Laboratories that count and photograph particles in liquids (algae, protein clumps, slurries) now feed their flow imaging analyzer by hand, one sample at a time. They need an enclosed benchtop pipetting robot that prepares a plate of samples, diluting them where needed, and gives them to the analyzer in turn overnight. Particles settle, and some samples spoil when warm, so one plate must be kept moving and another cool. Dust must not fall into open wells, and one sample must not reach the next.

The robot serves an existing analyzer: 360 wide, 430 deep and 380 mm high, 27 kg, 92 W. Its feet are 44 mm across, at 300 x 376 mm. Its inlet is an upright male 1/4-28 stub on top, 96 mm forward of the middle. Labware is ANSI/SLAS 96-well plates (127.76 x 85.48 mm, wells at 9 mm), with 0.2 mL PCR plates for cooled and shaken work. Disposable 1000 µL tips are 96 mm long and fit a cone of 5 to 5.4 mm over 10 mm.

The maker is a small instrument builder with two assemblers and no money for moulds.

| Need | Target or limit |
|---|---|
| Volume | 60 a year |
| Bench space, analyzer included | 900 wide, 750 deep, 1400 mm high |
| Heaviest lift at installation, two people | 50 kg |
| Unattended run | 96 samples, a fresh tip for each |
| Dispensed volume | 5 to 1000 µL; 0.5 % variation at full volume |
| Longest move across the plates | 1.5 s |
| Air over open plates | filtered to H13 |
| Supply | 230 V, 320 W with the analyzer |
| Safety | IEC 61010-1; no powered motion within reach |
| Parts and labour, without analyzer | 15,000 euros |
| Tooling, in total | 8,000 euros |

# The design

**What the brief demands**

The hard loads are not the liquid: a tip with 1 mL weighs under 10 g. They are pushing a tip on (about 15 N), pulling it off, and a probe that hits labware. The analyzer takes one sample at a time, so one pipetting channel is enough. Eight would multiply the pump and probe cost without feeding it faster.

**Decisions**

1. **The analyzer stands underneath.** Beside the robot it would need 360 + 582 = 942 mm, over the 900 allowed. Below it, the sample falls straight into the inlet. The cabinet is a frame of 45 mm aluminium profile, open in front. The analyzer slides in with 8 mm to spare between its inlet stub and the front rail, and its feet drop into pockets 2 mm deep that hold the inlet under the probe.

2. **One arm reaches out from a rear tower.** A bridge with a second rail at the front would cross the loading door. The cantilever leaves a door opening 452 wide and 290 mm high, but its rail must take the moment. If Z stalls at 44 N with the probe fully forward, that is 44 x 0.364 = 16 N m. Over a 15 mm rail this makes a pair of 1070 N, shared by two blocks rated 4.61 kN each. The rail lies on a solid 50 x 30 mm bar, which rests on two 12 mm uprights.

3. **Nine places, three by three.** Columns are 137 mm apart and rows 95, just over the 136.2 x 94 mm nests. Wells then span x -203.5 to 169.5 and y 255.5 to 508.5. The nozzle reaches -205 to 185 and 254 to 512. Tip racks stand in the rear row, where the seating push has a lever of at most 171 mm, against 361 in the front row.

4. **Belts move X and Y.** A 20-tooth, 2 mm pitch pulley gives 40 mm a turn, so 400 mm/s needs 600 rpm. A screw of 10 mm lead would need 2400 rpm, where a stepper has little torque left. About 2.3 kg moves in X; at 4 m/s² it needs 9 N. The motor holds 0.55 N m / 6.37 mm = 86 N, and we count on half. Y holds 0.26 N m / 6.37 mm = 41 N for about 0.4 kg. Encoders stop an axis that lags by a full step.

5. **The probe rod is its own rack.** A 2 mm screw at 150 mm/s would turn at 4500 rpm and need a guide beside it. Instead, teeth are cut into a hollow 5.93 mm rod, which an 18-tooth brass pinion drives: 0.2 N m / 4.5 mm = 44 N. Two acetal bushes guide it. The rod is hardened stainless steel, because a sideways hit at the lowered nozzle bends it. X and Y run at half current while the probe is down, at most 43 and 20 N. The rod should bear about 50 N, an estimate still to be tested. Both axes together push with 47 N, and the arm's inertia adds to that, so a safe speed with the probe down must be worked out. A spring plunger's drag of about 1 N and the motor's detent should hold the probe (0.8 N, or 0.9 N with a full tip) without power.

6. **Liquid in the probe never touches aluminium.** A stainless capillary runs through the rod between two O-rings, and nothing is glued, so it pulls out for cleaning. A bought pump with a 1 mL glass syringe meters the volume; developing our own would not pay at 60 a year. At the rear its plunger would push in the open with up to 120 N, so a folded steel guard encloses it. The guard ends 5 mm from the valve, too close for a finger, and a 4 mm slot shows the syringe.

7. **The tip ends in a funnel on the analyzer.** A tube from the deck would give particles somewhere to settle. An acetal port screws onto the inlet, its floor 51 mm below the worktop's surface. The tip can reach 58 mm below that surface. Through the worktop's 118 x 74 mm opening, a hand in the cabinet could get at the descending tip. So the port's frame closes this opening but for a 22 mm hole, and the port, 18 mm across and 88 mm long, ends in that hole, 7 mm above the deck.

8. **Plates kept cool or moving.** Two aluminium blocks have 96 conical seats each, so PCR wells lie against metal. One sits on a thermoelectric cooler, the other on a shaker. Whether a 1 mm orbit keeps particles afloat is to be tested, as is the cooling, once the buyer names a temperature. Four 60 mL troughs give 2.5 mL of diluent a sample.

9. **Used tips leave sideways.** A raised tip's end is at 87 mm, below the chute's top, so it enters through a 10 mm slot in the chute's rear wall. The nozzle then rises through a 6 mm slot that catches the tip's 7.4 mm collar. The tip drops into a bottle. A wash station rinses the bare nozzle.

10. **Clean air comes from above.** Two fans fill a plenum over an H13 filter, and the air falls through a slotted ceiling.

11. **Two ways to cut the drives.** A relay and a transistor are in series. Each has its own loop through the door switch and the stop button, so one welded contact does not leave the motors live. Logic stays on and keeps positions. A steel cover separates mains wiring from the arm's slot.

12. **Moving leads.** The arm's cable rolls in a chain of 38 mm bend radius on a shelf. A nine-core flat cable loops below the arm to the Y carriage, clamped ahead of its socket so that the plug takes no pull.

**How sixty a year are made**

- Frame: sawn profile, tapped in its own core; no welding jig.
- Arm beam, arm cover and tower cover: extrusions. Their three dies are the main tooling; screw bosses are part of the sections.
- Steel panels and brackets: laser-cut and mostly folded, many with pressed-in nuts, so assemblers work from one side.
- Worktop, cabinet floor and tip tray: routed phenolic laminate, which stands spills.
- Hood sides, door guides: routed ABS. Tower cheeks: milled ABS, painted. Windows: laser-cut acrylic.
- Carriages, nests and blocks: milled 6061 aluminium, mostly in two set-ups.
- Nozzle, stop collar, bushes, port: turned. Rack: turned, hobbed, hardened, straightened, ground. Pinion: turned, broached, hobbed.
- Bought: rails, motors, belts, pump, shaker, cooler, supplies, fans, filter, sensors.

**Order of assembly and service**

1. Screw the lower rails to the posts, lay in the floor and add the upper rails; only then place the nuts that cover the key holes. Fit feet and worktop.
2. On a bench, screw the modules to the deck from above, all but the port's frame; add uprights, electronics, mains cover, beam and X drive.
3. Build the Y carriage with its probe, then the arm round it; lower the arm onto the X blocks and fit the belt.
4. Close the tower. Screw the chassis to the cabinet from below, then fit the smoked panels.
5. Lower the hood, plug in its lead, slide in the analyzer, screw on the port and then, over it, its frame.

For service, the nozzle unscrews with a 4.5 mm spanner and the 257 mm capillary follows, with the probe over the chute for room. The pump valve comes off alone, once the plunger's guard and the syringe are off. The port and its frame come off before the analyzer slides out. Each deck module lifts out after its screws and any leads or tubes.

**Check against the brief**

| Target | Verdict |
|---|---|
| 60 a year | No process needs a mould; whether two assemblers keep up is to be tested |
| 900 x 750 x 1400 mm | Met: 774 x 644 x 1245 over screw heads and feet; loose tubes bring the depth to about 715 |
| 50 kg lift | About 87 kg in three lifts, the cabinet heaviest at about 40; to be weighed |
| 96 samples, fresh tips | To be tested: 192 tips are at hand, but 96 used ones must settle in the 2 L bottle. The tubes for system liquid, rinse water and drain end loose, and must still be led to bottles that last the night |
| No sample reaches the next | Not shown: tips are fresh, but all samples share the port and flow cell; a rinse between them must be worked out and its carry-over measured |
| 5 to 1000 µL, 0.5 % | To be tested: 1000 µL takes the whole 30 mm stroke, with nothing in reserve; an air gap would need a larger syringe |
| 1.5 s move | Met by calculation: 390 / 400 + 0.1 = 1.1 s |
| H13 air | Filter grade met; leaks past its seals to be tested |
| 230 V, 320 W | Met: (127 + 14) / 0.85 + 92 = 258 W |
| IEC 61010-1 | To be tested; the ABS round the mains first needs a grade of V-1 or better |
| No powered motion within reach | Met: a finger of 12 mm finds gaps of at most 5 mm at the guards of the syringe's plunger and the cooler's fan, and (22 - 18) / 2 = 2 mm round the port; the chute, 29 mm wide inside, ends 171 mm below the tip. In front, opening the door cuts the drives; how far the arm then coasts is to be measured |
| 15,000 euros | Not costed; one channel, a bought pump and bought rails serve it |
| 8,000 euros tooling | Not costed; three extrusion dies and a set of drilling jigs, no moulds |

**Weak spots I accept**

- The rod's 0.06 mm play becomes 0.03 + 284 x 0.06 / 57 = 0.33 mm each way at a fully lowered tip. Seats are 6.8 mm wide at the mouth but 3 mm at the foot, less the PCR well's wall; how deep a tip can safely go must be worked out.
- Travel passes the outermost wells by only 1.5 mm at the operator's right and at the rear.
- A raised tip clears the tips left in the rack by 5 mm.
- At 200 steps a turn, one full pump step is 0.33 µL, so 5 µL will vary more than a full stroke.

design.py (build123d, millimetres) builds the pieces and their assembly, and ends with product, the parts list, where each made piece names the folder of its shop programs. Its other words: bodies: what moves as one, the first standing still; joins: how the copies of a body hold; joints: a tree, each at 0 in the pose drawn; stops: copies that meet at the end of a range; couples: gears, screws, belts and cables; followers: pushed along until they touch; cables: drawn only; order: each copy with the way it comes from, and how far; show: about six seconds of the product at work; in_place: wound, tied or threaded where it sits; yearly: how many are made in a year; spec: the ratings, loads, sizes and flows of such a product; aside: pushed off its place meanwhile; drives: what moves each axis; tools: tool points with their payload; unit: two parts of one bought reducer or screw. Part 1 of 5:

FILE: design.py
"""Pipetting robot under a filtered hood, on a cabinet that holds a flow imaging particle analyzer.

The rear is at y = 0 and the front at +y. Pieces of one sub-assembly share its datum (CHASSIS, ARM, SLIDE, PUMP, ANALYZER).
"""

import math
from functools import cache

from build123d import *


X, Y, Z = Vector(1, 0, 0), Vector(0, 1, 0), Vector(0, 0, 1)
SIDES = (-1, 1)
CUT = Mode.SUBTRACT

# ---------------------------------------------------------------- sizes: cabinet
WIDTH, DEPTH, HEIGHT = 762, 635, 1245
FOOT_H, BASE = 39, 547  # underside and top of the cabinet
PROFILE, SLOT, LIP, SLOT_DEEP, CORE = 45, 10.2, 4.5, 13.5, 8.5  # 45 x 45 profile with slot 10
PANE_T, WORKTOP_T = 6, 12
FRAME_X = WIDTH / 2 - PANE_T - PROFILE / 2
FRAME_Y = (PANE_T + PROFILE / 2, DEPTH - PROFILE / 2)
FRAME_MID = sum(FRAME_Y) / 2
FRAME_TOP = BASE - WORKTOP_T
RAIL_Z = (FOOT_H + PROFILE / 2, FRAME_TOP - PROFILE / 2)
POST_L = FRAME_TOP - FOOT_H
CROSS_RAIL_L = 2 * FRAME_X - PROFILE
SIDE_RAIL_L = FRAME_Y[1] - FRAME_Y[0] - PROFILE
POST_THREAD, RAIL_THREAD, KEY_HOLE = 18, 24, 7.5
FLOOR = FOOT_H + PROFILE + WORKTOP_T
FLOOR_SCREW_Y = (150, 490)
PANE_SCREW_Z = 296
BACK_WINDOWS = ((93, 153, 268, 328), (152, 254, 144, 221))  # the analyzer's vent and its plugs
BACK_HOLE, BACK_HOLE_D = (-252, 418), 19
LITRE_BOTTLES = ((-266, 113), (-174, 163))
WASTE_BOTTLE, WASTE_SEAT = (136, 278), (131, 3)  # a pocket in the floor keeps its mouth under the chute

# ---------------------------------------------------------------- sizes: chassis, heights above the cabinet
SHEET, HEAVY_SHEET = 1.5, 2
DECK_X, DECK_T, DECK_FRONT = 245, 6, 580
RIM_W, RIM_H = 25, 20
TOWER_REAR, TOWER_FRONT, TOWER_H = 55, 235, 352
TOWER_IN, TOWER_MID = TOWER_REAR + SHEET, (TOWER_REAR + TOWER_FRONT) / 2
CHEEK_IN, CHEEK_OUT, CHEEK_H, CHEEK_ROUND = 257, 279, 45, 2
NOSE_R, SLOT_BOTTOM = 58, 239
NOSE = (TOWER_FRONT - NOSE_R, TOWER_H - NOSE_R)
COVER_WALL, BAFFLE_T = 2.5, 1
COVER_BOSSES, BOSS_D = ((230, 299), (177, 347), (70, 347)), 7
LEDGE_Y, LEDGE_L, LEDGE_H, LEDGE_LIP = 403.5, 333, 27, 20
LAMP = (228, 204)
UPRIGHT_T, UPRIGHT_FOOT = 12, 100
BEAM_X, BEAM_Y, BEAM_H = 255, (115, 165), (230, 260)
GUARD_X, GUARD_H = 243, (232, 270)
PLATE_T, PLATE_X, PLATE_Y = 6, (197, 255), (58, 131)  # motor and idler plates
PLATE_TOP = BEAM_H[1] + PLATE_T
PLATE_NOTCH = (204, 122)  # the motor plate's corner is cut away, 3 clear of the arm's home flag at its stop
RACK_WALL = (-60, 228, 129, 222)  # electronics bracket: x from, x to, y, top
BOARD, BOARD_AT, BOARD_T, STANDOFF = (160, 100), (30, 145), 1.6, 10
BOARD_HOLES = [(x, 45 * s) for x in (-75, 8, 75) for s in SIDES]
SUPPLY_AT, THERMOSTAT_AT = (112, 117), (160, 45)
WASH_PUMPS = {"rinse": (-166, 184), "drain": (-118, 184)}
DECK_HOLE, DECK_HOLE_D, DECK_COLLAR = (-20, 93), 22, (26, 18, 12)
HOOD_SOCKET, SILL_SLOT = (-220, 20), (-140, 19)  # the hood's lead plugs in here, and the wash tubes pass
CABLE_WAYS, LEAD_WAY = ((94, 40), (180, 198)), (148, 197)  # grommets in the electronics bracket
CLIP_EYE, CLIP_REACH, CLIP_GRIP = 3.7, 10.5, 2.4  # P-clips hold both ends of the arm's cable
# the mains cover shuts the supply and its wires off from the arm's slot
MAINS_X, MAINS_H, MAINS_FLANGE, MAINS_NOTCH = DECK_X - UPRIGHT_T, (DECK_T + 0.5, BEAM_H[0] + 1.5), 22, (-176, -108, 30)
MAINS_WAYS = {"arm": (10, 214), "lamp": (210, 200), "pumps": (-142, 84)}
# the arm's cable runs in a chain that rolls on a shelf
CHAIN_W, CHAIN_T, CHAIN_R, CHAIN_LINK, CHAIN_X, CHAIN_SHELF = 16, 12.5, 38, 25, 20, (-205, 50)
# the controller's plugs, from the middle of the board
PLUGS = {"supply": (72, -22), "x motor": (-46, 43), "x encoder": (-73, 28), "x sensor": (58, 43), "arm": (-12, 42), "pump": (-73, 10), "door": (-73, -6), "drain": (-73, -18), "rinse": (-73, -30),
         "fan": (-10, -43), "shaker": (26, -43), "thermostat": (46, -43), "lamp": (73, 30), "usb": (56, 12)}

# rear panel
CORNER_CUT = 49
SILL_WINDOWS, SILL_WINDOW_H = ((-157, -59), (-18, 99), (140, 200)), (12, 35)
SILL_PITCH, BULKHEAD_X, BULKHEAD_H, PLUG_X, PLUG_H = 24.2, -144, 24, -10, 21
VENT_SLOT, VENT_PITCH, VENT_H = (3, 13), (6.2, 17), 67.5
FAN_VENT_X, FAN_VENT_ROWS, SUPPLY_VENT_X, SUPPLY_VENT_ROWS = -18.5, (8, 12, 12, 8), 100.5, (16, 16, 16)
CASE_FAN_H, CASE_FAN_PITCH = 93, 61.5
USB_AT, INLET_X, INLET_H, OUTLET_H, INLET_SCREWS = (132, 121.5), 224, 140, 190.5, 40  # IEC 60320 C14
INLET_T, INLET_PINS, INLET_CUTOUT, ENTRY_CUTOUT = 3, ((-7, -2), (0, 2), (7, -2)), (27.5, 20), (28, 58)  # the plain inlet's cut-out, and that of the one with switch and fuse
SHROUD_H = (102, 211)
PUMP_PLATE, BLANK_PLATE, PUMP_PLATE_T = (-168, -101, 71, 204), (-241, -171, 71, 203), 5
PUMP_CUTOUTS = ((-152, -104, 78, 193), (-223, -180, 84, 189))
VALVE_X, VALVE_H, VALVE_D, VALVE_PITCH, VALVE_PORT, SYRINGE_OUT = -128, 178, 26, 13, 6, 17
STROKE, PUMP_LEAD, PUMP_SCREW_Y, PUMP_GUIDE_Y = 30, 2, 50, 18
PLUNGER_ROOM, PLUNGER_FLANGE, PLUNGER_GUARD_H = (14, 20.5), 26, (77, 167)  # the guard's half width and depth inside, its flanges' reach, and its floor and top

# ---------------------------------------------------------------- sizes: axes
X_TRAVEL, Y_RANGE, Z_RANGE = 390, (254, 512), (-143, 2)
ARM_X, ARM_H, PROBE_Y = 46, 245, 480
BELT_PITCH, PULLEY_TEETH, BELT_BACK, BELT_LAND, BELT_TOOTH = 2, 20, 0.38, 0.26, 0.75  # GT2
PULLEY_R = BELT_PITCH * PULLEY_TEETH / (2 * math.pi)
PULLEY_D, PULLEY_HUB = 16, 7
BELT_T = BELT_BACK + BELT_LAND + BELT_TOOTH
# profile rails: length, width, height, hole pitch, block top, block width, block length, block holes along and across
X_RAIL, Y_RAIL = (476, 15, 10, 40, 16, 32, 42, 20, 25), (302, 12, 8, 25, 13, 27, 45.4, 20, 20)
X_RAIL_Y, X_BLOCKS, X_CENTRE = 148, 48, 14
X_PULLEY, X_BELT_Y, X_BELT_H, X_BELT_W = 226, 86.5, 275.5, 10
X_SENSOR = (190, 126.5)
X_STOP_D, Y_STOP_D, STOP_H = 14, 10, 8
X_STOP, X_STOP_Y = X_TRAVEL / 2 + X_BLOCKS / 2 + X_RAIL[6] / 2 + X_STOP_D / 2, X_RAIL_Y - 9.5  # beside the rail, where the block is solid
# steppers: flange, length, holes, pilot, shaft, shaft length, encoder diameter and length
X_MOTOR, Y_MOTOR, Z_MOTOR = (56.4, 41, 47.14, 38.1, 6.35, 22, (36, 14)), (42.3, 34, 31, 22, 5, 24, (36, 10)), (42.3, 25, 31, 22, 5, 12, (16, 6))  # NEMA 23, NEMA 17
SHAFT_FLAT = 0.5

# arm: x from its centre line, z from its underside
ARM_W, ARM_T, ARM_R, ARM_CORNER = 84, 46, 44, 4
ROOT_Y, ROOT_T, ARM_END, END_T, END_ROUND = 221, 8, 569, 4, 1.5
ROOT_X, ROOT_LOW, RIB_X, RIB_REAR = (-43, 45), -12, (-1, 7), 170
ARM_PORTS, PORT_BOSS = ((33, 4), (-33, 4), (-7, 42)), 6.4
ARM_SLOT, FLANGE_Z, ARM_WALL = (-3.8, 10.5), 36, 2.5
CARRIAGE_TOP, CARRIAGE_REAR, CARRIAGE_X, TONGUE_W = 56, 120, (-43, 59), 30
X_BLOCK_TOP = BEAM_H[1] + X_RAIL[4] - ARM_H
TONGUE_Y = X_BELT_Y + PULLEY_R + BELT_BACK
Y_RAIL_X, Y_RAIL_MID = 24, sum(Y_RANGE) / 2
Y_STOP_X, Y_STOPS = Y_RAIL_X - 9, (Y_RANGE[0] - Y_RAIL[6] / 2 - Y_STOP_D / 2, Y_RANGE[1] + Y_RAIL[6] / 2 + Y_STOP_D / 2)
SHELF_TOP, SHELF_T, SHELF_X, SHELF_L = FLANGE_Z - Y_RAIL[4], 5, 38.2, 44
SHELF_LOW = SHELF_TOP - SHELF_T
Y_BELT_X, Y_BELT_W, Y_PULLEYS = 17, 6, (190.5, 555.5)
Y_BELT_Z = SHELF_LOW - BELT_BACK - PULLEY_R
Y_SENSOR = (33, SHELF_LOW + SHELF_T / 2)
Y_SENSOR_SEAT, Y_SENSOR_SUNK = (9, 12, 34), 3  # width, from, to: the sensor is sunk in the root, so that the buffer has 3.3 to give before the block meets it
CLAMP_T, BELT_SQUEEZE = 4, 0.4
ARM_BOARD, ARM_BOARD_AT = (64, 40), (14, 172)
ARM_BOARD_HOLES = [(28 * i, 16 * j) for i in SIDES for j in SIDES]
ARM_PLUGS = {"arm": (8, -4), "y motor": (-25, 0), "y encoder": (-16, 0), "y sensor": (27, 1), "carriage": (11, 13)}
CARRIAGE_HOLES, RIBBON_X, RIBBON_Y = ((-34, 190.5), (46, 204)), 24.3, 203  # cable ways
# the flat cable is clipped upright to a land in the beam, and its loop hangs from the middle of the travel
RIBBON_CORES, RIBBON_T, RIBBON_LAND, RIBBON_Z, RIBBON_CLIP_Y = 9, 0.75, (36.7, 17), 12.2, (258, 315, 372)

# Y carriage and probe: y from the rod's axis
ROD_X, ROD_D, ROD_BORE, ROD_FLAT, ROD_Z = 4, 6, 2, 2.7, (-45, 190)
ROD_GROUND, ROD_SOCKET = ROD_D - 0.07, ROD_D - 0.03
ROD_LEAD_IN = (0.25, 1)
MODULE, PINION_TEETH, PINION_Z, BACKLASH = 0.5, 18, 17, 0.05
PINION_R = MODULE * PINION_TEETH / 2
RACK_PITCH_Y = MODULE - ROD_D / 2
PINION_Y = RACK_PITCH_Y - PINION_R
RACK_GAPS = range(-5, 96)  # counted from the gap at the pinion
GUIDE_X, GUIDE_Y, GUIDE_Z, GUIDE_NOSE = (-4, 9.5), (-28, 13.5), (-3, 38), (-9, -19)
BUSH_D, BUSH_L, KEY_Z, KEY_BOSS, DRAG_Z = 9, 8, -7, 12, 24
BUSH_BORE = ROD_D + 0.03
BUSH_RELIEF = (5.4, 0.6)
PINION_X, PINION_FACE, PINION_ROOM = -1, 9, 14
Z_SENSOR, Z_FLAG_Y = (7.5, -14), GUIDE_Y[1] + 6.5
# two jaws on the guide block reach through the belt's loop, and squeeze the flat cable by a fifth ahead of its socket
JAW_T, JAW_H, JAW_Z, JAW_END, JAW_RELIEF, JAW_ROUND = 3.5, 8, 11.5, 28.2, 0.4 * RIBBON_T, 1
JAW_Y, CARRIAGE_SOCKET = GUIDE_Y[1] + JAW_T, (12, 5, 7)
PROBE_CLAMP_TOP = GUIDE_NOSE[1] - Z_RANGE[1]
HOLDER_TOP, HOLDER_D, HOLDER_L, HOLDER_END = -33, (12, 10), 18, -58
# The nozzle, the racks and the stripper fit the 1000 uL robot tip of the Tecan LiHa pattern: 96 long, on a cone of 5 to 5.4 over 10.
# Below the nozzle its bore falls from 5 to 3.8 over 66, and then to 0.6, which holds 1.1 mL
NOZZLE_D, NOZZLE_BORE, NOZZLE_END = (5, 5.4), 1.4, -74
NOZZLE_THREAD, NOZZLE_PITCH, NOZZLE_CORE, NOZZLE_NECK = 6, 0.75, 5.2, 4.9
NOZZLE_RELIEF, NOZZLE_THREAD_END, HOLDER_THREAD, NOZZLE_TOP = [HOLDER_END + z for z in (1.5, 6, 7.2, 8.5)]
NOZZLE_FLATS = (4.5, HOLDER_END - 5, HOLDER_END - 1)  # across, from, to
TIP_SEAT, TIP_REACH, TIP_D, TIP_COLLAR, TIP_COLLAR_D = 10, 86, 6.3, 15, 7.4  # on the nozzle, below it, in its rack, and above its rack
UNF_D, UNF_PITCH, UNF_CORE = 6.35, 0.907, 5.5  # 1/4-28 flat-bottom fluid ports
# the stop collar is also the union between the tube's fitting and the liner
COLLAR_Z, COLLAR_D, COLLAR_L, COLLAR_PORT, COLLAR_THREAD = GUIDE_Z[1] - Z_RANGE[0], 12, 24, 8.5, 7
COLLAR_FLOOR = COLLAR_Z + COLLAR_L - COLLAR_PORT
LINER_D, LINER_BORE, LINER_Z, LINER_WAY, LINER_PLAY = 25.4 / 16, 1, (-63, 194), 1.8, 0.3
LINER_RING, LINER_GLAND = (1.5, 1), (3.2, 1.3)

# ---------------------------------------------------------------- sizes: deck
COLUMNS, ROWS = (120, -17, -154), (287, 382, 477)
MICROPLATE = (127.76, 85.48)  # ANSI/SLAS 1
NEST, NEST_POCKET, NEST_H, NEST_DEEP = (136.2, 94), (130.4, 88.2), 8, 3.5  # with its ribs 128.4 x 86.2, for the ANSI/SLAS 1 microplate
NEST_LEAD_IN, RIB_D, RIB_AT, RIB_BLEND = 1.5, 4, 22, 1.7
# every module is screwed down from above
NEST_FIXINGS, BLOCK_FIXINGS, REAGENT_FIXINGS, SHAKER_FIXINGS = ((61, 39), (-61, 39)), ((61, 39), (-61, -39)), ((48, 30), (-48, -30)), ((59, 0), (-59, 0))
PORT_WINDOW, SINK_WINDOW, SHAKER_WINDOW, TIP_WINDOW = (118, 74), (66, 66), (104, 68), (112, 76)
STATION_H, STATION_FOOT, STATION_DEEP, REAGENT_H, REAGENT_STEP = 50, 20, 3, 66, 12
TROUGH, TROUGH_Y, TROUGH_WALL = (116, 16, 40), (-30, -10, 10, 30), 0.8  # pockets for lift-out troughs
TRAY_RIM, TRAY_DEEP = 14, 8  # a tray under the worktop shuts both tip windows: the clean tips hang in the hood's air, 6 above its floor
RACK_PLATE, RACK_RIM = 14, 22
RACK_TOP = STATION_H - STATION_DEEP + RACK_PLATE
WELL_BLOCK, WELLS, WELL_PITCH, WELL_D, WELL_DEEP = (111, 75, 16), (12, 8), 9, 6.8, 9  # ANSI/SLAS 4: the samples stand in a lift-out PCR plate, whose wells sit in these
WELL_FOOT, WELL_TAPER, WELL_RELIEF = 3, 17, 1.5  # each seat has the cone of a 0.2 mL PCR well, and room under it for the well's round end
THERMAL_H, THERMAL_FLOOR, THERMAL_ROUND = 25, 22, 1
SHAKER_H, SHAKER_PLATE, SHAKER_POSTS = 10, 3, (116, 44)
# The shaker's four corners are leaf springs. Each leaf leads the microplate in, and its knee presses on the skirt with 5 N.
# From its tip down: how far it stands outside the plate's footprint, and how high above the table
LEAF, LEAF_T, LEAF_SPAN = ((1.2, 22), (-0.5, 7.5), (0.6, -SHAKER_PLATE)), 0.3, (4, 14)
# the cooled block stands on the Peltier element alone, clear of the base; foam, squeezed by a third, seals the gap
PELTIER, PELTIER_GAP, PELTIER_GASKET, DISC_SPRING = (40, 4), 1, 1.5, (8, 3.2, 0.4, 0.45)
LUG, LUG_Y = (14, 20, 11), (375, 490)
CHUTE_AT, CHUTE, CHUTE_WALL, CHUTE_H = (-181, 288), 35, 3, (-145, 123)
CHUTE_GATE, CHUTE_GATE_LOW = 10, 20  # the tip comes in through this slot in the rear wall
CHUTE_BRACKET, STRIPPER_LOW = (50, 17, 11), 82  # two blocks on the deck, each with a dowel, are drawn together on the chute, which carries the stripper
WASH_AT, WASH, WASH_ROUND = (-126, 272), (16, 44, 42), 1.5
WASH_FOOT, WASH_BASIN, DRAIN_WELL, RINSE_WELL = (20, 5), 6, (9, -10, 7), (7.5, 8, 6)  # wells: diameter, y, floor
INLET_Y = ROWS[2]
INLET_Z, INLET_THREAD, INLET_NOSE, PORT_RING, PORT_RING_GAP = 378, 6, 8, (2.5, 1.5), 1.15
PORT_D, PORT_HOLE, PORT_H, PORT_MOUTH, PORT_BORE, PORT_FLOOR, PORT_PASSAGE, PORT_THREAD = 18, 22, 88, 16, 12, 24, 2.5, 7.5  # the port ends in its frame's hole

# ---------------------------------------------------------------- sizes: hood
HOOD_IN, HOOD_WALL, HOOD_REAR, HOOD_FRONT, HOOD_H = 280, 8, 10, 594, HEIGHT - BASE
HOOD_OUT = HOOD_IN + HOOD_WALL
HOOD_LID, HOOD_LOW, CEILING, CEILING_LIP = HOOD_H - 2.5, 354, 505, 476
HOOD_FLANGE, HOOD_FLANGE_Y = 20, (20, 570)
SIDE_WINDOW, SIDE_PANE, GLASS_T = (262, 545, 53, 485), (236, 571, 33, 505), 3
GRILLES, GRILLE_H, GRILLE_R, GRILLE_SLOT, GRILLE_SPOKE = (-160, -69), 583, (13, 21.5, 30, 38.5), 4, 5
HOOD_FAN_PITCH, FAN_WALL_Y = 71.5, 39.5
HOOD_INLET, HOOD_SUPPLY_AT, FAN_LEAD_WAY = (236, 589), (60, 583), (-10, 613)
HOOD_FUSE_AT = (105, 620)  # the hood's inlet is a plain one, and its fuse sits on the fan bracket
HOOD_SCREW_X, HOOD_BLOCK_H = 271, 392
TUBE_HOLE, CEILING_PORT, SEALANT = (-170, 33), (265, 37), 4
OPENING, DOOR_W, DOOR_T, DOOR_SHUT, DOOR_TRAVEL = (226, 22, 480), 480, 4, 17, 295
DOOR_OPEN, DOOR_H, HANDLE_H, PANE_LOW = DOOR_SHUT + DOOR_TRAVEL, 322, 14, 334
DOOR_GUIDE_X, DOOR_GUIDE_W, DOOR_GUIDE_T, DOOR_REBATE = 227, 23, 15, 7
FELT_T = 2  # the door glides on it, clear of the steel and with 1 of play in its guides
# Two adjustable spring catches press the door on its felts with 11 N each, a drag of 11 N against its weight of 7.5.
# Raised, it is also latched: their pins drop into two holes, and let go at 25 N
CATCH_X, CATCH_HOLE, CATCH_PIN, CATCH_STROKE, CATCH_SET, CATCH_SINK = 234, 2, 2.7, 2.5, 1, 0.3
STOP_BUTTON = (-266, 110)  # on the hood's front post
DOOR_GUIDE_MID, DOOR_GUIDE_L = DOOR_SHUT + (DOOR_TRAVEL + DOOR_H) / 2, DOOR_TRAVEL + DOOR_H + 14
CATCH_Z = DOOR_GUIDE_MID - DOOR_OPEN
DOOR_MAGNET, REED_REACH = (-222, 30), 12
PANE_X = 240
FILTER, FILTER_Y = (457, 229, 66), 420
FILTER_GASKET, FILTER_GAP, FAN_GASKET = 6, 4, 4.5  # foam, squeezed by a third
ANALYZER_SIZE, ANALYZER_Y, OPTICS_Z = (360, 430, 380), 381, 250
ANALYZER_FEET, ANALYZER_FOOT, FOOT_SEAT = (300, 376), 44, (45, 2)  # pockets in the cabinet's floor keep the inlet under the probe

# ---------------------------------------------------------------- datums
GROUND = Location()
CHASSIS = Pos(0, 0, BASE)
ARM = CHASSIS * Pos(ARM_X, 0, ARM_H)
SLIDE = ARM * Pos(0, PROBE_Y, 0)
ROD = SLIDE * Pos(ROD_X, 0, 0)
PUMP = CHASSIS * Pos(VALVE_X, TOWER_REAR, VALVE_H)
ANALYZER = Pos(COLUMNS[0], ANALYZER_Y, FLOOR - FOOT_SEAT[1])
INLET = ANALYZER * Pos(0, INLET_Y - ANALYZER_Y, INLET_Z)
DOOR = CHASSIS * Pos(0, HOOD_FRONT + FELT_T, DOOR_OPEN)
HALF_TURN = Rot(0, 0, 180)


def facing(origin, z_dir, x_dir=None):
    """A place whose z points along z_dir."""
    return Plane(origin=origin, x_dir=x_dir or (Y if abs(z_dir.X) > 0.5 else X), z_dir=z_dir).location


def on_deck(column, row):
    return CHASSIS * Pos(COLUMNS[column], ROWS[row], DECK_T)


def square(pitch, a=0, b=0, across=None):
    """Four points about (a, b)."""
    return [(a + i * pitch / 2, b + j * (across or pitch) / 2) for i in SIDES for j in SIDES]


def row(count, pitch, middle=0):
    return [middle + (k - (count - 1) / 2) * pitch for k in range(count)]


POSTS = [Pos(s * FRAME_X, y, FOOT_H) for y in FRAME_Y for s in SIDES]
CROSS_RAILS = [facing((-CROSS_RAIL_L / 2, y, z), X) for z in RAIL_Z for y in FRAME_Y]
SIDE_RAILS = [facing((s * FRAME_X, FRAME_Y[0] + PROFILE / 2, z), Y) for z in RAIL_Z for s in SIDES]
CABINET_SIDES = [Pos(x, 0, 0) for x in (-WIDTH / 2, WIDTH / 2 - PANE_T)]
UPRIGHTS = [CHASSIS * Pos(s * (DECK_X - UPRIGHT_T / 2), BEAM_Y[0], DECK_T) for s in SIDES]
LEDGES = [CHASSIS * Pos(s * DECK_X, LEDGE_Y, 0) * Rot(0, 0, 90 - 90 * s) for s in SIDES]
CORNERS = [CHASSIS * Pos(s * DECK_X, TOWER_MID, 0) * Rot(0, 0, 90 - 90 * s) for s in SIDES]
NESTS, STATIONS = [on_deck(1, 1), on_deck(1, 2)], [on_deck(0, 0), on_deck(1, 0)]
PORT, REAGENT, SHAKER, THERMAL = on_deck(0, 2), on_deck(0, 1), on_deck(2, 1), on_deck(2, 2)
WELL_BLOCKS = [THERMAL * Pos(0, 0, THERMAL_FLOOR), SHAKER * Pos(0, 0, SHAKER_H)]
SHAKER_CORNERS = [WELL_BLOCKS[1] * Rot(0, 0, 90 * k) * Pos(MICROPLATE[k % 2] / 2, MICROPLATE[1 - k % 2] / 2, 0) for k in range(4)]
TIP_TRAY = CHASSIS * Pos((COLUMNS[0] + COLUMNS[1]) / 2, ROWS[0], -WORKTOP_T)
LUGS = [CHASSIS * Pos(COLUMNS[0] + (NEST[0] + LUG[0]) / 2, y, DECK_T) for y in LUG_Y]
CHUTE_PLACE, WASH_PLACE = CHASSIS * Pos(*CHUTE_AT, 0), CHASSIS * Pos(*WASH_AT, DECK_T)
CHUTE_BRACKETS = [CHUTE_PLACE * turn * Pos(0, CHUTE / 2, DECK_T) for turn in (GROUND, HALF_TURN)]
WASH_BARBS = [WASH_PLACE * facing((0, -WASH[1] / 2, DRAIN_WELL[2] + 3), -Y), WASH_PLACE * facing((-WASH[0] / 2, RINSE_WELL[1], RINSE_WELL[2] + 3), -X)]
WASH_PUMP_PLACES = [CHASSIS * Pos(x, y, DECK_T) for x, y in WASH_PUMPS.values()]
WASTE_PLACE = Pos(*CHUTE_AT, FLOOR - WASTE_SEAT[1])
ANALYZER_FOOT_PLACES = [ANALYZER * Pos(x, y, 0) for x, y in square(ANALYZER_FEET[0], across=ANALYZER_FEET[1])]
CONTROLLER = CHASSIS * facing((BOARD_AT[0], RACK_WALL[2] - STANDOFF, BOARD_AT[1]), -Y)
SUPPLY = CHASSIS * facing((SUPPLY_AT[0], RACK_WALL[2] + HEAVY_SHEET, SUPPLY_AT[1]), Y, -X)
THERMOSTAT = CHASSIS * facing((THERMOSTAT_AT[0], RACK_WALL[2], THERMOSTAT_AT[1]), -Y)
JUNCTION = ARM * Pos(*ARM_BOARD_AT, CARRIAGE_TOP + STANDOFF)
X_MOTOR_PLACE = CHASSIS * Pos(-X_PULLEY, X_BELT_Y, BEAM_H[1]) * Rot(0, 0, 90)
Y_MOTOR_PLACE = ARM * facing((RIB_X[0], Y_PULLEYS[0], Y_BELT_Z), X)
Z_MOTOR_PLACE = SLIDE * facing((GUIDE_X[0], PINION_Y, PINION_Z), X, Z)
X_PULLEY_PLACE, Y_PULLEY_PLACE = X_MOTOR_PLACE * Pos(0, 0, X_BELT_H - BEAM_H[1] - PULLEY_HUB - 1.5 - X_BELT_W / 2), Y_MOTOR_PLACE * Pos(0, 0, Y_BELT_X - RIB_X[0] - PULLEY_HUB - 1.5 - Y_BELT_W / 2)
X_IDLER = CHASSIS * Pos(X_PULLEY, X_BELT_Y, X_BELT_H)
Y_IDLER = ARM * facing((Y_BELT_X, Y_PULLEYS[1], Y_BELT_Z), -X)
PINION = SLIDE * facing((PINION_X, PINION_Y, PINION_Z), X)
X_SENSOR_PLACE = CHASSIS * facing((*X_SENSOR, BEAM_H[1]), Z, Y)
Y_SENSOR_PLACE = ARM * facing((Y_SENSOR[0], ROOT_Y - Y_SENSOR_SUNK, Y_SENSOR[1]), Y, -Z)
Z_SENSOR_PLACE = SLIDE * facing((Z_SENSOR[0], GUIDE_Y[1], Z_SENSOR[1]), Y)
X_STOPS = [CHASSIS * Pos(s * X_STOP, X_STOP_Y, BEAM_H[1]) for s in SIDES]
Y_STOP_PLACES = [ARM * facing((Y_STOP_X, y, FLANGE_Z), -Z) for y in Y_STOPS]
X_RAIL_PLACE, Y_RAIL_PLACE = CHASSIS * Pos(0, X_RAIL_Y, BEAM_H[1]), ARM * facing((Y_RAIL_X, Y_RAIL_MID, FLANGE_Z), -Z, Y)
X_BLOCK_PLACES = [X_RAIL_PLACE * Pos(ARM_X + X_CENTRE + s * X_BLOCKS / 2, 0, 0) for s in SIDES]
Y_BLOCK_PLACE = Y_RAIL_PLACE * Pos(PROBE_Y - Y_RAIL_MID, 0, 0)
HOOD_SIDES = [CHASSIS * Pos(x, 0, 0) for x in (-HOOD_OUT, HOOD_IN)]
SIDE_PANES = [CHASSIS * Pos(x, 0, 0) for x in (-HOOD_OUT - GLASS_T, HOOD_OUT)]
HOOD_BLOCKS = [CHASSIS * Pos(s * HOOD_IN, HOOD_REAR + SHEET + 8, HOOD_BLOCK_H) * Rot(0, 0, 90 - 90 * s) for s in SIDES]
DOOR_GUIDES = [CHASSIS * Pos(s * DOOR_GUIDE_X, HOOD_FRONT, DOOR_GUIDE_MID) * Rot(0, 90 - 90 * s, 0) for s in SIDES]
FILTER_CLAMPS = [CHASSIS * Pos(0, FILTER_Y, CEILING + SHEET) * Rot(0, 0, 90 * k) * Pos(FILTER[k % 2] / 2, 0, 0) for k in range(4)]
HOOD_FANS = [CHASSIS * facing((x, FAN_WALL_Y, GRILLE_H), -Y) for x in GRILLES]
CASE_FAN = CHASSIS * facing((FAN_VENT_X, TOWER_IN, CASE_FAN_H), Y)
HOOD_SUPPLY = CHASSIS * facing((HOOD_SUPPLY_AT[0], FAN_WALL_Y + HEAVY_SHEET, HOOD_SUPPLY_AT[1]), Y, -X)
HOOD_FUSE = CHASSIS * facing((HOOD_FUSE_AT[0], FAN_WALL_Y + HEAVY_SHEET, HOOD_FUSE_AT[1]), Y)
MAINS_INLET, HOOD_INLET_PLACE = CHASSIS * facing((INLET_X, TOWER_REAR, INLET_H), -Y), CHASSIS * facing((HOOD_INLET[0], HOOD_REAR, HOOD_INLET[1]), -Y)
# on the rear panel, the electronics bracket and the front panel; on the hood's rear, fan bracket, front and top; on the mains cover
EARTH_POINTS = [(CHASSIS * facing(at, way, across), sheet, t) for at, way, across, sheet, t in (
    ((INLET_X, TOWER_IN, 86), Y, Z, "Rear panel", SHEET), ((213, RACK_WALL[2], 195), -Y, X, "Electronics bracket", HEAVY_SHEET), ((CHEEK_IN - SHEET, TOWER_FRONT - 11.5, 140), -X, -Y, "Front panel", SHEET),
    ((HOOD_INLET[0], HOOD_REAR + SHEET, 564), Y, Z, "Hood rear", SHEET), ((116, FAN_WALL_Y + HEAVY_SHEET, 550), Y, X, "Fan bracket", HEAVY_SHEET),
    ((HOOD_IN - SHEET, HOOD_FRONT - 11.5, 590), -X, Y, "Hood front", SHEET), ((HOOD_IN - SHEET, 480, HOOD_LID - 11.5), -X, -Y, "Hood top", SHEET),
    ((200, BEAM_Y[1] + HEAVY_SHEET, 45), Y, X, "Mains cover", HEAVY_SHEET))]
DOOR_SWITCH = CHASSIS * facing((DOOR_MAGNET[0] - REED_REACH, HOOD_FRONT - SHEET, DOOR_SHUT + DOOR_MAGNET[1] - 5), -Y, Z)  # the magnet stands over one end of the reed
CLIPS = [CHASSIS * facing((10, 121, BEAM_H[0]), -Z), ARM * facing((CARRIAGE_X[1], 202, (ARM_T + CARRIAGE_TOP) / 2), X, -Y)]
BIG_GROMMETS = [CHASSIS * facing((x, RACK_WALL[2], z), -Y) for x, z in CABLE_WAYS]
LEAD_GROMMETS = [CHASSIS * facing((x, y, z), -Y) for (x, z), y in ((LEAD_WAY, RACK_WALL[2]), (FAN_LEAD_WAY, FAN_WALL_Y), *[(way, BEAM_Y[1]) for way in MAINS_WAYS.values()])]
LAMP_PLACE = CHASSIS * facing((LAMP[0], TOWER_FRONT, LAMP[1]), Y)
JAWS = [SLIDE * Pos(0, JAW_Y, JAW_Z) * Rot(turn, 0, 0) for turn in (0, 180)]
CARRIAGE_PLUG = SLIDE * Pos(JAW_END, JAW_Y + JAW_T, JAW_Z - CARRIAGE_SOCKET[2] / 2)
RIBBON_CLIPS = [ARM * facing((RIBBON_LAND[0], y, RIBBON_Z), -X, -Y) for y in RIBBON_CLIP_Y]
CHAIN_Y, SHELF_H = ROOT_Y - 4.5, ARM_H + ROOT_LOW - CHAIN_T - 2 * CHAIN_R
CHAIN_ENDS = [CHASSIS * Pos(CHAIN_X, CHAIN_Y, SHELF_H), ARM * facing((CHAIN_X, CHAIN_Y, ROOT_LOW), -Z)]
SOCKET_PLACE = CHASSIS * facing((HOOD_SOCKET[0], TOWER_FRONT - SHEET, HOOD_SOCKET[1]), Y)
PROBE_FITTING, TUBE_GROMMET = ROD * Pos(0, 0, COLLAR_FLOOR), CHASSIS * Pos(*TUBE_HOLE, HOOD_LOW + SHEET)
LINER_RINGS = [ROD * Pos(0, 0, z) for z in (NOZZLE_TOP - LINER_GLAND[1] / 2, ROD_Z[1] + LINER_GLAND[1] / 2)]
LEAD_CLIPS = [CHASSIS * facing((-DECK_X, y, DECK_T + 5), X) for y in (330, 450)]
STOP_PLACE = CHASSIS * facing((STOP_BUTTON[0], HOOD_FRONT, STOP_BUTTON[1]), Y)
CATCHES = [DOOR * facing((s * CATCH_X, DOOR_T + CATCH_STROKE - CATCH_SET, CATCH_Z), -Y) for s in SIDES]

# ---------------------------------------------------------------- fasteners
PITCH = {3: 0.5, 4: 0.7, 5: 0.8, 6: 1, 8: 1.25, 10: 1.5}
CLEARANCE = {3: 3.4, 4: 4.5, 5: 5.5, 8: 9, 10: 11}
COUNTERBORE, LEAD_IN = {3: 6, 4: 8}, 0.3
WASHERS = {3: (7, 3.2, 0.5), 4: (9, 4.3, 0.8), 8: (16, 8.4, 1.6)}  # outside, bore, thickness
NUTS = {3: (5.5, 2.4), 4: (7, 3.2), 6: (10, 5.2)}  # across flats, height
CLINCH_NUTS = {3: (4.2, 6.3, 1.5), 4: (5.4, 7.9, 2)}  # shank, body, height
KEY = {3: 2.5, 4: 3, 5: 4, 8: 6, 10: 8}
HEADS = {"Cap": {3: 5.5, 4: 7, 5: 8.5}, "Button": {3: 5.7, 4: 7.6, 8: 14, 10: 17.5}}
STANDARDS = {"Cap": "ISO4762", "Button": "ISO7380", "Countersunk": "ISO10642", "Set": "ISO4026", "Dowel": "ISO2338", "Stud": "STUD"}
FLIP = Rot(180, 0, 0)
FASTENERS, HARDWARE = [], {}


def listed(piece, places):
    """Adds copies of a screw, nut or washer to the list, and names them."""
    known = HARDWARE.setdefault(piece, [])
    known += places
    return [f"{piece}-{k + 1}" for k in range(len(known) - len(places), len(known))]


class Fasteners:
    """A pattern of like screws, dowels or studs. Heads lie at seats, shanks point along way and pass grip before they take hold; the pattern stands once in each of datums.

    sheet: the copy and its thickness, where the screws go into self-clinching nuts or the studs are clinched. A stud has a nut.
    Screws on what moves or shakes go in with thread-locking compound.
    """

    def __init__(self, kind, d, length, grip, way, seats, datums=CHASSIS, body="frame", washer=False, sheet=None):
        stud, thick = kind == "Stud", WASHERS[d][2] if washer else 0
        self.kind, self.d, self.length, self.grip, self.body, self.sheet = kind, d, length, grip + thick, body, sheet
        self.piece = {"Dowel": f"Dowel {d}x{length}", "Stud": f"Clinch stud M{d}x{length}"}.get(kind, f"{kind} screw M{d}x{length}")
        self.bought = f"{STANDARDS[kind]} {self.piece.split()[-1]}"
        self.places = [datum * facing(at, -way) * Pos(0, 0, 0 if stud else thick) for datum in (datums if isinstance(datums, list) else [datums]) for at in seats]
        self.names = listed(self.piece, [place * {"Dowel": Pos(0, 0, -length), "Stud": FLIP}.get(kind, GROUND) for place in self.places])
        self.bearing = [place * Pos(0, 0, -self.grip) * FLIP if stud else place for place in self.places]
        self.washers = listed(f"Washer M{d}", [place * Pos(0, 0, -thick) for place in self.bearing]) if washer else []
        self.nuts = listed(f"Nut M{d}", self.bearing) if stud else []
        self.clinched = self.names if stud else listed(f"Clinch nut M{d}", [place * Pos(0, 0, -self.grip - sheet[1]) * FLIP for place in self.places]) if sheet else []
        FASTENERS.append(self)


def both_sides(kind, d, length, grip, x, spots, datum=CHASSIS, washer=False, sheets=(None, None)):
    """Screws that point inward from both sides, with their heads at -x and +x."""
    return [Fasteners(kind, d, length, grip, X * -s, [(s * x, y, z) for y, z in spots], datum, washer=washer, sheet=sheet) for s, sheet in zip(SIDES, sheets)]


def thin(piece, thickness=SHEET, number=1):
    return f"{piece}-{number}", thickness


def ring(ends, middle):
    """Eight screws round a cabinet panel."""
    return [(a, z) for a in (ends[0], middle, ends[1]) for z in (RAIL_Z[0], PANE_SCREW_Z, RAIL_Z[1]) if (a, z) != (middle, PANE_SCREW_Z)]


# cabinet
RAIL_SCREWS = [[Fasteners("Button", 10, 25, LIP, way, [(0, 0, z)], place) for way, z in ((Z, -LIP), (-Z, length + LIP))]
               for places, length in ((CROSS_RAILS, CROSS_RAIL_L), (SIDE_RAILS, SIDE_RAIL_L)) for place in places]
BACK_SCREWS = Fasteners("Button", 8, 20, PANE_T, Y, [(x, 0, z) for x, z in ring((-FRAME_X, FRAME_X), 0)], GROUND, washer=True)
SIDE_SCREWS = both_sides("Button", 8, 20, PANE_T, WIDTH / 2, ring(FRAME_Y, FRAME_MID), GROUND, washer=True)
FLOOR_SCREWS = Fasteners("Button", 8, 25, WORKTOP_T, -Z, [(s * FRAME_X, y, FLOOR) for s in SIDES for y in FLOOR_SCREW_Y], GROUND, washer=True)
TOP_SCREWS = Fasteners("Countersunk", 10, 25, WORKTOP_T, -Z, [(0, 0, POST_L + WORKTOP_T)], POSTS)
TRAY_SCREWS = Fasteners("Cap", 4, 20, WORKTOP_T, Z, [(x, y, -WORKTOP_T) for x in row(3, 120) for y in row(2, TIP_WINDOW[1] + TRAY_RIM)], TIP_TRAY)
DECK_SCREWS = Fasteners("Cap", 5, 18, WORKTOP_T, Z, [(s * 215, y, -WORKTOP_T) for s in SIDES for y in (98, 540)])
# chassis
LEDGE_SCREWS = Fasteners("Button", 4, 12, SHEET, -Z, [(17.5, y, SHEET) for y in row(2, 280)], LEDGES)
RIM_SCREWS = Fasteners("Countersunk", 4, 16, DECK_T, Z, [(x, DECK_FRONT - RIM_W / 2, 0) for x in row(3, 200)])
UPRIGHT_SCREWS = Fasteners("Countersunk", 5, 16, DECK_T, Z, [(0, y, -DECK_T) for y in (30, 88)], UPRIGHTS)
UPRIGHT_DOWELS = Fasteners("Dowel", 4, 12, 5, Z, [(0, 70, -5)], UPRIGHTS)
BEAM_SCREWS = Fasteners("Cap", 4, 30, 20, -Z, [(0, y, BEAM_H[0] - DECK_T + 20) for y in (7, 44)], UPRIGHTS)
BEAM_DOWELS = Fasteners("Dowel", 4, 12, 5, -Z, [(0, 20, BEAM_H[0] - DECK_T + 5)], UPRIGHTS)
X_RAIL_SCREWS = Fasteners("Cap", 3, 12, X_RAIL[2] - 4.5, -Z, [(x, 0, X_RAIL[2] - 4.5) for x in row(12, X_RAIL[3])], X_RAIL_PLACE)
X_STOP_SCREWS = Fasteners("Cap", 5, 16, STOP_H, -Z, [(0, 0, STOP_H)], X_STOPS)
GUARD_SCREWS = Fasteners("Button", 3, 8, HEAVY_SHEET, -Y, [(x, BEAM_Y[1] + HEAVY_SHEET, 240) for x in row(3, 200)])
MOTOR_PLATE_SCREWS, IDLER_PLATE_SCREWS = [Fasteners("Cap", 4, 16, PLATE_T, -Z, [(s * x, 123, PLATE_TOP) for x in (211, 229)]) for s in SIDES]
X_MOTOR_SCREWS = Fasteners("Cap", 5, 10, 5, Z, [(x, y, -5) for x, y in square(X_MOTOR[2])], X_MOTOR_PLACE)
X_IDLER_SCREW = Fasteners("Cap", 5, 25, 19, -Z, [(X_PULLEY, X_BELT_Y, PLATE_TOP + 19)])
X_SENSOR_SCREW = Fasteners("Cap", 3, 8, 2.5, -Z, [(-8, 0, 2.5)], X_SENSOR_PLACE)
CORNER_SCREWS = Fasteners("Button", 4, 12, SHEET, -X, [(SHEET, y, 25) for y in row(2, 40)], CORNERS)
CHEEK_SCREWS = Fasteners("Button", 4, 12, SHEET, Z, [(23, y, CHEEK_H - SHEET) for y in row(2, 120)], CORNERS)
FRONT_PANEL_SCREWS = both_sides("Cap", 3, 16, 12, CHEEK_IN + 12, [(TOWER_FRONT - 13, z) for z in (75, 210)], sheets=[thin("Front panel")] * 2)
COVER_SCREWS = both_sides("Cap", 3, 20, 12, CHEEK_IN + 12, COVER_BOSSES)
FRONT_SILL_SCREWS = Fasteners("Button", 3, 6, SHEET, -Z, [(x, TOWER_FRONT - 12, DECK_T + SHEET) for x in (-200, 0, 200)])
REAR_SILL_SCREWS = Fasteners("Button", 3, 6, HEAVY_SHEET, -Z, [(x, TOWER_IN + 15, DECK_T + HEAVY_SHEET) for x in (-190, 14, 190)])
REAR_SIDE_SCREWS = Fasteners("Button", 4, 12, SHEET, Y, [(s * 272, TOWER_REAR, z) for s in SIDES for z in (131, 279)])
REAR_LOW_SCREWS = Fasteners("Button", 4, 6, SHEET, Y, [(x, TOWER_REAR, 16.5) for x in (-226, -38, 119, 226)], sheet=thin("Rear sill", HEAVY_SHEET))
DOUBLER_SCREWS = Fasteners("Button", 3, 6, SHEET, Y, [(-172, TOWER_REAR, 208), (-84, TOWER_REAR, 75)], sheet=thin("Pump doubler"))
BLANK_SCREWS = Fasteners("Button", 3, 6, 2 * SHEET, Y, [(-186, TOWER_REAR - SHEET, 196), (-229, TOWER_REAR - SHEET, 77)], sheet=thin("Pump doubler"))
PUMP_PLATE_SCREWS = Fasteners("Button", 3, 10, PUMP_PLATE_T + SHEET, Y, [(-113, TOWER_REAR - PUMP_PLATE_T, 198), (-158, TOWER_REAR - PUMP_PLATE_T, 77)], sheet=thin("Pump doubler"))
VALVE_SCREWS = Fasteners("Cap", 3, 30, 24, Y, [(s * VALVE_PITCH / 2, -24, s * VALVE_PITCH / 2) for s in SIDES], PUMP)
PUMP_SCREWS = Fasteners("Countersunk", 3, 10, PUMP_PLATE_T, Y, [(s * VALVE_PITCH / 2, -PUMP_PLATE_T, -s * VALVE_PITCH / 2) for s in SIDES], PUMP)  # under the valve
PUMP_THREADS = square(VALVE_PITCH)
PLUNGER_GUARD_SCREWS = Fasteners("Button", 3, 6, SHEET, Y, [(VALVE_X + x, TOWER_REAR - PUMP_PLATE_T - SHEET, z) for x, z in ((-21.5, 155), (21.5, 90))])
SHROUD_SCREWS = Fasteners("Button", 3, 6, SHEET, Y, [(INLET_X, TOWER_REAR, z) for z in SHROUD_H], sheet=thin("Inlet shroud"))
OUTLET_SCREWS = Fasteners("Button", 3, 6, SHEET, Y, [(x, TOWER_REAR - SHEET, OUTLET_H) for x in row(2, INLET_SCREWS, INLET_X)], sheet=thin("Rear panel"))
INLET_FIXINGS = Fasteners("Button", 3, 6, INLET_T, -Z, [(x, 0, INLET_T) for x in row(2, INLET_SCREWS)], MAINS_INLET, sheet=thin("Rear panel"))
HOOD_INLET_FIXINGS = Fasteners("Countersunk", 3, 8, INLET_T + 0.2, -Z, [(x, 0, INLET_T + 0.2) for x in row(2, INLET_SCREWS)], HOOD_INLET_PLACE, sheet=thin("Hood rear"))
CASE_FAN_STUDS = Fasteners("Stud", 3, 20, SHEET + 15, Z, [(x, y, -SHEET) for x, y in square(CASE_FAN_PITCH)], CASE_FAN, washer=True, sheet=thin("Rear panel"))
RACK_SCREWS = Fasteners("Button", 4, 6, HEAVY_SHEET, -Z, [(x, RACK_WALL[2] - 14, DECK_T + HEAVY_SHEET) for x in (-40, 30, 100)])
SUPPLY_SCREWS = Fasteners("Button", 4, 6, HEAVY_SHEET, Z, [(x, y, -HEAVY_SHEET) for x, y in square(150, across=50)], SUPPLY)
BOARD_SCREWS = Fasteners("Button", 3, 6, BOARD_T, -Z, [(x, y, BOARD_T) for x, y in BOARD_HOLES], CONTROLLER)
THERMOSTAT_SCREWS = Fasteners("Button", 3, 8, 3, -Z, [(x, 0, 3) for x in row(2, 80)], THERMOSTAT, sheet=thin("Electronics bracket", HEAVY_SHEET))
EARTH_STUDS = [Fasteners("Stud", 4, 8, t + 0.8, Z, [(0, 0, -t)], place, sheet=thin(piece, t)) for place, piece, t in EARTH_POINTS]
CLIP_SCREWS = [Fasteners("Button", 4, 10, CLIP_GRIP, -Z, [(CLIP_REACH, 0, CLIP_GRIP)], place, body, washer=True) for place, body in zip(CLIPS, ("frame", "arm"))]
WASH_PUMP_SCREWS = Fasteners("Button", 3, 8, 3, -Z, [(x, 0, 3) for x in row(2, 38)], WASH_PUMP_PLACES)
MAINS_SCREWS = [Fasteners("Button", 4, 12, HEAVY_SHEET, X * s, [(s * (MAINS_X - HEAVY_SHEET), BEAM_Y[1] + 14, z) for z in (75, 115)]) for s in SIDES]
SHELF_SCREWS = Fasteners("Button", 3, 6, SHEET, -Y, [(x, BEAM_Y[1] + HEAVY_SHEET + SHEET, SHELF_H - 13) for x in row(3, 85, -105)], sheet=thin("Mains cover", HEAVY_SHEET))
CHAIN_SCREWS = [Fasteners("Button", 3, length, 2, -Z, [(x, 0, 2) for x in (8, 18)], place, body, sheet=sheet)
                for length, place, body, sheet in zip((6, 8), CHAIN_ENDS, ("frame", "arm"), (thin("Chain shelf"), None))]
# deck
NEST_SCREWS, PORT_SCREWS = [Fasteners("Countersunk", 3, 10, NEST_H - NEST_DEEP, -Z, [(x, y, NEST_H - NEST_DEEP) for x, y in NEST_FIXINGS], places) for places in (NESTS, PORT)]
STATION_SCREWS, REAGENT_SCREWS, THERMAL_SCREWS, SHAKER_SCREWS = [Fasteners("Cap", 3, length, length - 5, -Z, [(x, y, length - 5) for x, y in fixings], places) for length, fixings, places in (
    (30, BLOCK_FIXINGS, STATIONS), (20, REAGENT_FIXINGS, REAGENT), (20, BLOCK_FIXINGS, THERMAL), (8, SHAKER_FIXINGS, SHAKER))]
WASH_SCREWS = Fasteners("Cap", 3, 10, WASH_FOOT[1], -Z, [(0, y, WASH_FOOT[1]) for y in row(2, 9, (WASH[1] + WASH_FOOT[0]) / 2)], WASH_PLACE)
LUG_SCREWS = Fasteners("Cap", 4, 16, LUG[2], -Z, [(0, 0, LUG[2])], LUGS)
WELL_BLOCK_HOLES = row(2, 8 * WELL_PITCH)  # between the wells

COOLER_SCREWS = Fasteners("Cap", 3, 16, 10 + DISC_SPRING[3], Z, [(x, 0, THERMAL_FLOOR - 10 - DISC_SPRING[3]) for x in WELL_BLOCK_HOLES], THERMAL)
SHAKEN_BLOCK_SCREWS = Fasteners("Cap", 3, 8, SHAKER_PLATE, Z, [(x, 0, -SHAKER_PLATE) for x in WELL_BLOCK_HOLES], WELL_BLOCKS[1])
CHUTE_DECK_SCREWS = Fasteners("Button", 4, 16, CHUTE_BRACKET[2], -Z, [(x, 9.5, CHUTE_BRACKET[2]) for x in row(2, 24)], CHUTE_BRACKETS)
CHUTE_TIES = [Fasteners("Cap", 4, 60, CHUTE_BRACKET[1] + CHUTE, -Y, [(CHUTE / 2 + 3, CHUTE_BRACKET[1], CHUTE_BRACKET[2] / 2)], place) for place in CHUTE_BRACKETS]
CHUTE_DOWELS = Fasteners("Dowel", 4, 12, CHUTE_WALL, Y, [(0, -CHUTE_WALL, CHUTE_BRACKET[2] / 2)], CHUTE_BRACKETS)
STRIPPER_SCREWS = Fasteners("Button", 3, 5, SHEET, X, [(-CHUTE / 2 - SHEET, 0, z) for z in (STRIPPER_LOW + 8, CHUTE_H[1] - 8)], CHUTE_PLACE, washer=True)
# arm
X_BLOCK_SCREWS = Fasteners("Cap", 3, 10, 6.5, -Z, [(x, y, X_RAIL[4] + 6.5) for x, y in square(X_RAIL[7], across=X_RAIL[8])], X_BLOCK_PLACES, "arm")
ROOT_SCREWS = Fasteners("Cap", 4, 20, CARRIAGE_TOP - ARM_T, -Z, [(x, y, CARRIAGE_TOP) for x, y in ((-25, ROOT_Y - ROOT_T / 2), (40, ROOT_Y - ROOT_T / 2), (3, 183))], ARM, "arm")
ROOT_DOWELS = Fasteners("Dowel", 4, 12, 5, -Z, [(x, y, ARM_T + 5) for x, y in ((-36, ROOT_Y - ROOT_T / 2), (3, 197))], ARM, "arm")
FLANGE_SCREWS = Fasteners("Cap", 4, 16, ROOT_T, Y, [(x, ROOT_Y - ROOT_T, 41) for x in (22, 31)], ARM, "arm")
BEAM_PORT_SCREW = Fasteners("Cap", 3, 16, ROOT_T, Y, [(ARM_PORTS[0][0], ROOT_Y - ROOT_T, ARM_PORTS[0][1])], ARM, "arm")
COVER_PORT_SCREWS = Fasteners("Countersunk", 3, 16, ROOT_T, Y, [(x, ROOT_Y - ROOT_T, z) for x, z in ARM_PORTS[1:]], ARM, "arm")
END_SCREWS = Fasteners("Cap", 3, 8, 1.5, -Y, [(x, ARM_END + 1.5, z) for x, z in ARM_PORTS], ARM, "arm")
Y_RAIL_SCREWS = Fasteners("Cap", 3, 8, Y_RAIL[2] - 4.5, -Z, [(x, 0, Y_RAIL[2] - 4.5) for x in row(12, Y_RAIL[3])], Y_RAIL_PLACE, "arm")
Y_STOP_SCREWS = Fasteners("Cap", 4, 12, STOP_H, -Z, [(0, 0, STOP_H)], Y_STOP_PLACES, "arm")
Y_MOTOR_SCREWS = Fasteners("Cap", 3, 12, RIB_X[1] - RIB_X[0], -Z, [(x, y, RIB_X[1] - RIB_X[0]) for x, y in square(Y_MOTOR[2])], Y_MOTOR_PLACE, "arm")
IDLER_BLOCK_SCREWS = Fasteners("Cap", 3, 10, 5, Z, [(25, y, FLANGE_Z - 5) for y in row(2, 16, Y_PULLEYS[1])], ARM, "arm")
Y_IDLER_SCREW = Fasteners("Cap", 3, 16, 10, -Z, [(0, 0, 5)], Y_IDLER, "arm")
Y_SENSOR_SCREW = Fasteners("Cap", 3, 8, 2.5, -Z, [(-8, 0, 2.5)], Y_SENSOR_PLACE, "arm")
X_CLAMP_SCREWS = Fasteners("Cap", 3, 12, 5, Y, [(x, TONGUE_Y - 5, X_BELT_H - ARM_H + 10) for x in row(2, 18, X_CENTRE)], ARM, "arm")
X_FLAG = Fasteners("Dowel", 2.5, 16, 10, Z, [(X_CENTRE - 4.5, X_SENSOR[1], X_BLOCK_TOP - 10)], ARM, "arm")  # stays in the sensor up to the stop
JUNCTION_SCREWS = Fasteners("Button", 3, 6, BOARD_T, -Z, [(x, y, BOARD_T) for x, y in ARM_BOARD_HOLES], JUNCTION, "arm")
# Y carriage and probe
Y_BLOCK_SCREWS = Fasteners("Countersunk", 3, 8, SHELF_T, -Z, [(x, y, Y_RAIL[4] + SHELF_T) for x, y in square(Y_RAIL[7], across=Y_RAIL[8])], Y_BLOCK_PLACE, "slide")
Z_MOTOR_SCREWS = Fasteners("Cap", 3, 12, 8, -Z, [(x, y, 8) for x, y in square(Z_MOTOR[2])], Z_MOTOR_PLACE, "slide")
Y_CLAMP_SCREWS = Fasteners("Cap", 3, 8, CLAMP_T, Z, [(Y_RAIL_X, y, SHELF_LOW - CLAMP_T) for y in row(2, 8)], SLIDE, "slide")
Z_SENSOR_SCREW = Fasteners("Cap", 3, 8, 2.5, -Z, [(-8, 0, 2.5)], Z_SENSOR_PLACE, "slide")
KEY_SCREW = Fasteners("Set", 3, 8, 0, -X, [(ROD_X + ROD_FLAT + 0.05 + 8, 0, KEY_Z)], SLIDE, "slide")  # runs on the rod's flat, and a nut locks it
KEY_NUT = listed("Nut M3", [SLIDE * facing((KEY_BOSS, 0, KEY_Z), X)])
Y_FLAG = Fasteners("Dowel", 2.5, 12, 8, Y, [(Y_SENSOR[0], -SHELF_L / 2 - 8, Y_SENSOR[1])], SLIDE, "slide")
JAW_SCREWS = Fasteners("Cap", 3, 12, 2 * JAW_T, -Y, [(x, JAW_Y + JAW_T, JAW_Z) for x in row(2, 6.5, sum(GUIDE_X) / 2)], SLIDE, "slide")
X_PULLEY_SCREW, Y_PULLEY_SCREW = [Fasteners("Set", 3, 5, 0, -Y, [(0, motor[4] / 2 - SHAFT_FLAT + 5, PULLEY_HUB / 2)], place, body) for motor, place, body in ((X_MOTOR, X_PULLEY_PLACE, "x motor"), (Y_MOTOR, Y_PULLEY_PLACE, "y motor"))]
PLUNGER_SCREW = Fasteners("Cap", 3, 6, 0, X, [(-7.5, -SYRINGE_OUT, -62)], PUMP, "plunger")
PROBE_SCREWS = Fasteners("Cap", 3, 5, 0, -X, [(ROD_FLAT + 5, 0, z) for z in (HOLDER_TOP + 4.5, HOLDER_TOP - 4.5)], ROD, "probe")
COLLAR_SCREW = Fasteners("Set", 3, 3, 0, -Y, [(0, ROD_GROUND / 2 + 3, (COLLAR_Z + ROD_Z[1]) / 2)], ROD, "probe")
Z_FLAG = Fasteners("Dowel", 2.5, 16, 8, -Z, [(Z_SENSOR[0] - ROD_X, Z_FLAG_Y, PROBE_CLAMP_TOP + 8)], ROD, "probe")
# hood
PANE_SCREWS = both_sides("Button", 3, 10, GLASS_T, HOOD_OUT + GLASS_T, [(y, z) for y in (245, 562) for z in (157, 402)] + [(y, z) for y in (272, 535) for z in (43, 495)])
CEILING_SCREWS = both_sides("Button", 3, 12, HOOD_WALL, HOOD_OUT, [(y, CEILING + 13) for y in (60, 295, 530)], sheets=[thin("Hood ceiling")] * 2)
LID_SCREWS = both_sides("Button", 3, 12, HOOD_WALL, HOOD_OUT, [(y, HOOD_LID - 13) for y in (60, 295, 530)], sheets=[thin("Hood top")] * 2)
FRONT_SCREWS = both_sides("Button", 3, 12, HOOD_WALL, HOOD_OUT, [(HOOD_FRONT - 13, z) for z in (60, 350, 640)], sheets=[thin("Hood front")] * 2)
HOOD_FOOT_SCREWS = both_sides("Button", 3, 12, HOOD_WALL, HOOD_OUT, [(y, 13) for y in row(2, 240, LEDGE_Y)], sheets=[thin("Side ledge", number=k) for k in (1, 2)])
HOOD_BLOCK_SCREWS = Fasteners("Button", 3, 16, HOOD_WALL, -X, [(HOOD_WALL, 0, 16)], HOOD_BLOCKS)
HOOD_LOW_SCREWS = Fasteners("Button", 3, 8, SHEET, Y, [(s * HOOD_SCREW_X, HOOD_REAR, HOOD_BLOCK_H + 7) for s in SIDES])
HOOD_REAR_SCREWS = Fasteners("Button", 3, 6, SHEET, Y, [(x, HOOD_REAR, 491) for x in row(3, HOOD_SCREW_X)], sheet=thin("Hood ceiling"))
FAN_WALL_STUDS = Fasteners("Stud", 3, 8, SHEET + HEAVY_SHEET, Z, [(x, FAN_WALL_Y + 15, CEILING) for x in (-190, -50, 115)], sheet=thin("Hood ceiling"))
HOOD_FAN_SCREWS = Fasteners("Button", 4, 30, 25, -Z, [(x, y, 25) for x, y in square(HOOD_FAN_PITCH)], HOOD_FANS, sheet=thin("Fan bracket", HEAVY_SHEET))
HOOD_SUPPLY_SCREWS = Fasteners("Button", 3, 5, HEAVY_SHEET, Z, [(x, 0, -HEAVY_SHEET) for x in row(2, 55)], HOOD_SUPPLY)
FUSE_SCREWS = Fasteners("Button", 3, 8, 3, -Z, [(x, 0, 3) for x in row(2, 36)], HOOD_FUSE, sheet=thin("Fan bracket", HEAVY_SHEET))
FILTER_STUDS = Fasteners("Stud", 3, 8, 2 * SHEET, Z, [(15, y, -SHEET) for y in row(2, 140)], FILTER_CLAMPS, sheet=thin("Hood ceiling"))
FRONT_PANE_STUDS = Fasteners("Stud", 3, 8, SHEET + GLASS_T, -Y, [(s * (PANE_X - 7), HOOD_FRONT, z) for s in SIDES for z in (PANE_LOW + 15, OPENING[2] - 10)], washer=True, sheet=thin("Hood front"))
GUIDE_SCREWS = Fasteners("Button", 3, 8, SHEET, Y, [(18, -SHEET, z) for z in row(6, 114)], DOOR_GUIDES)
CATCH_NUTS = listed("Nut M6", [guide * facing((CATCH_X - DOOR_GUIDE_X, DOOR_GUIDE_T, 0), Y) for guide in DOOR_GUIDES])  # lock the door catches as they are set
HANDLE_SCREWS = Fasteners("Button", 4, 12, DOOR_T, Y, [(x, 0, HANDLE_H) for x in row(2, 96)], DOOR, "door", washer=True)
DOOR_SWITCH_STUDS = Fasteners("Stud", 3, 8, SHEET + 3, Z, [(x, 0, -SHEET) for x in row(2, 16)], DOOR_SWITCH, washer=True, sheet=thin("Hood front"))
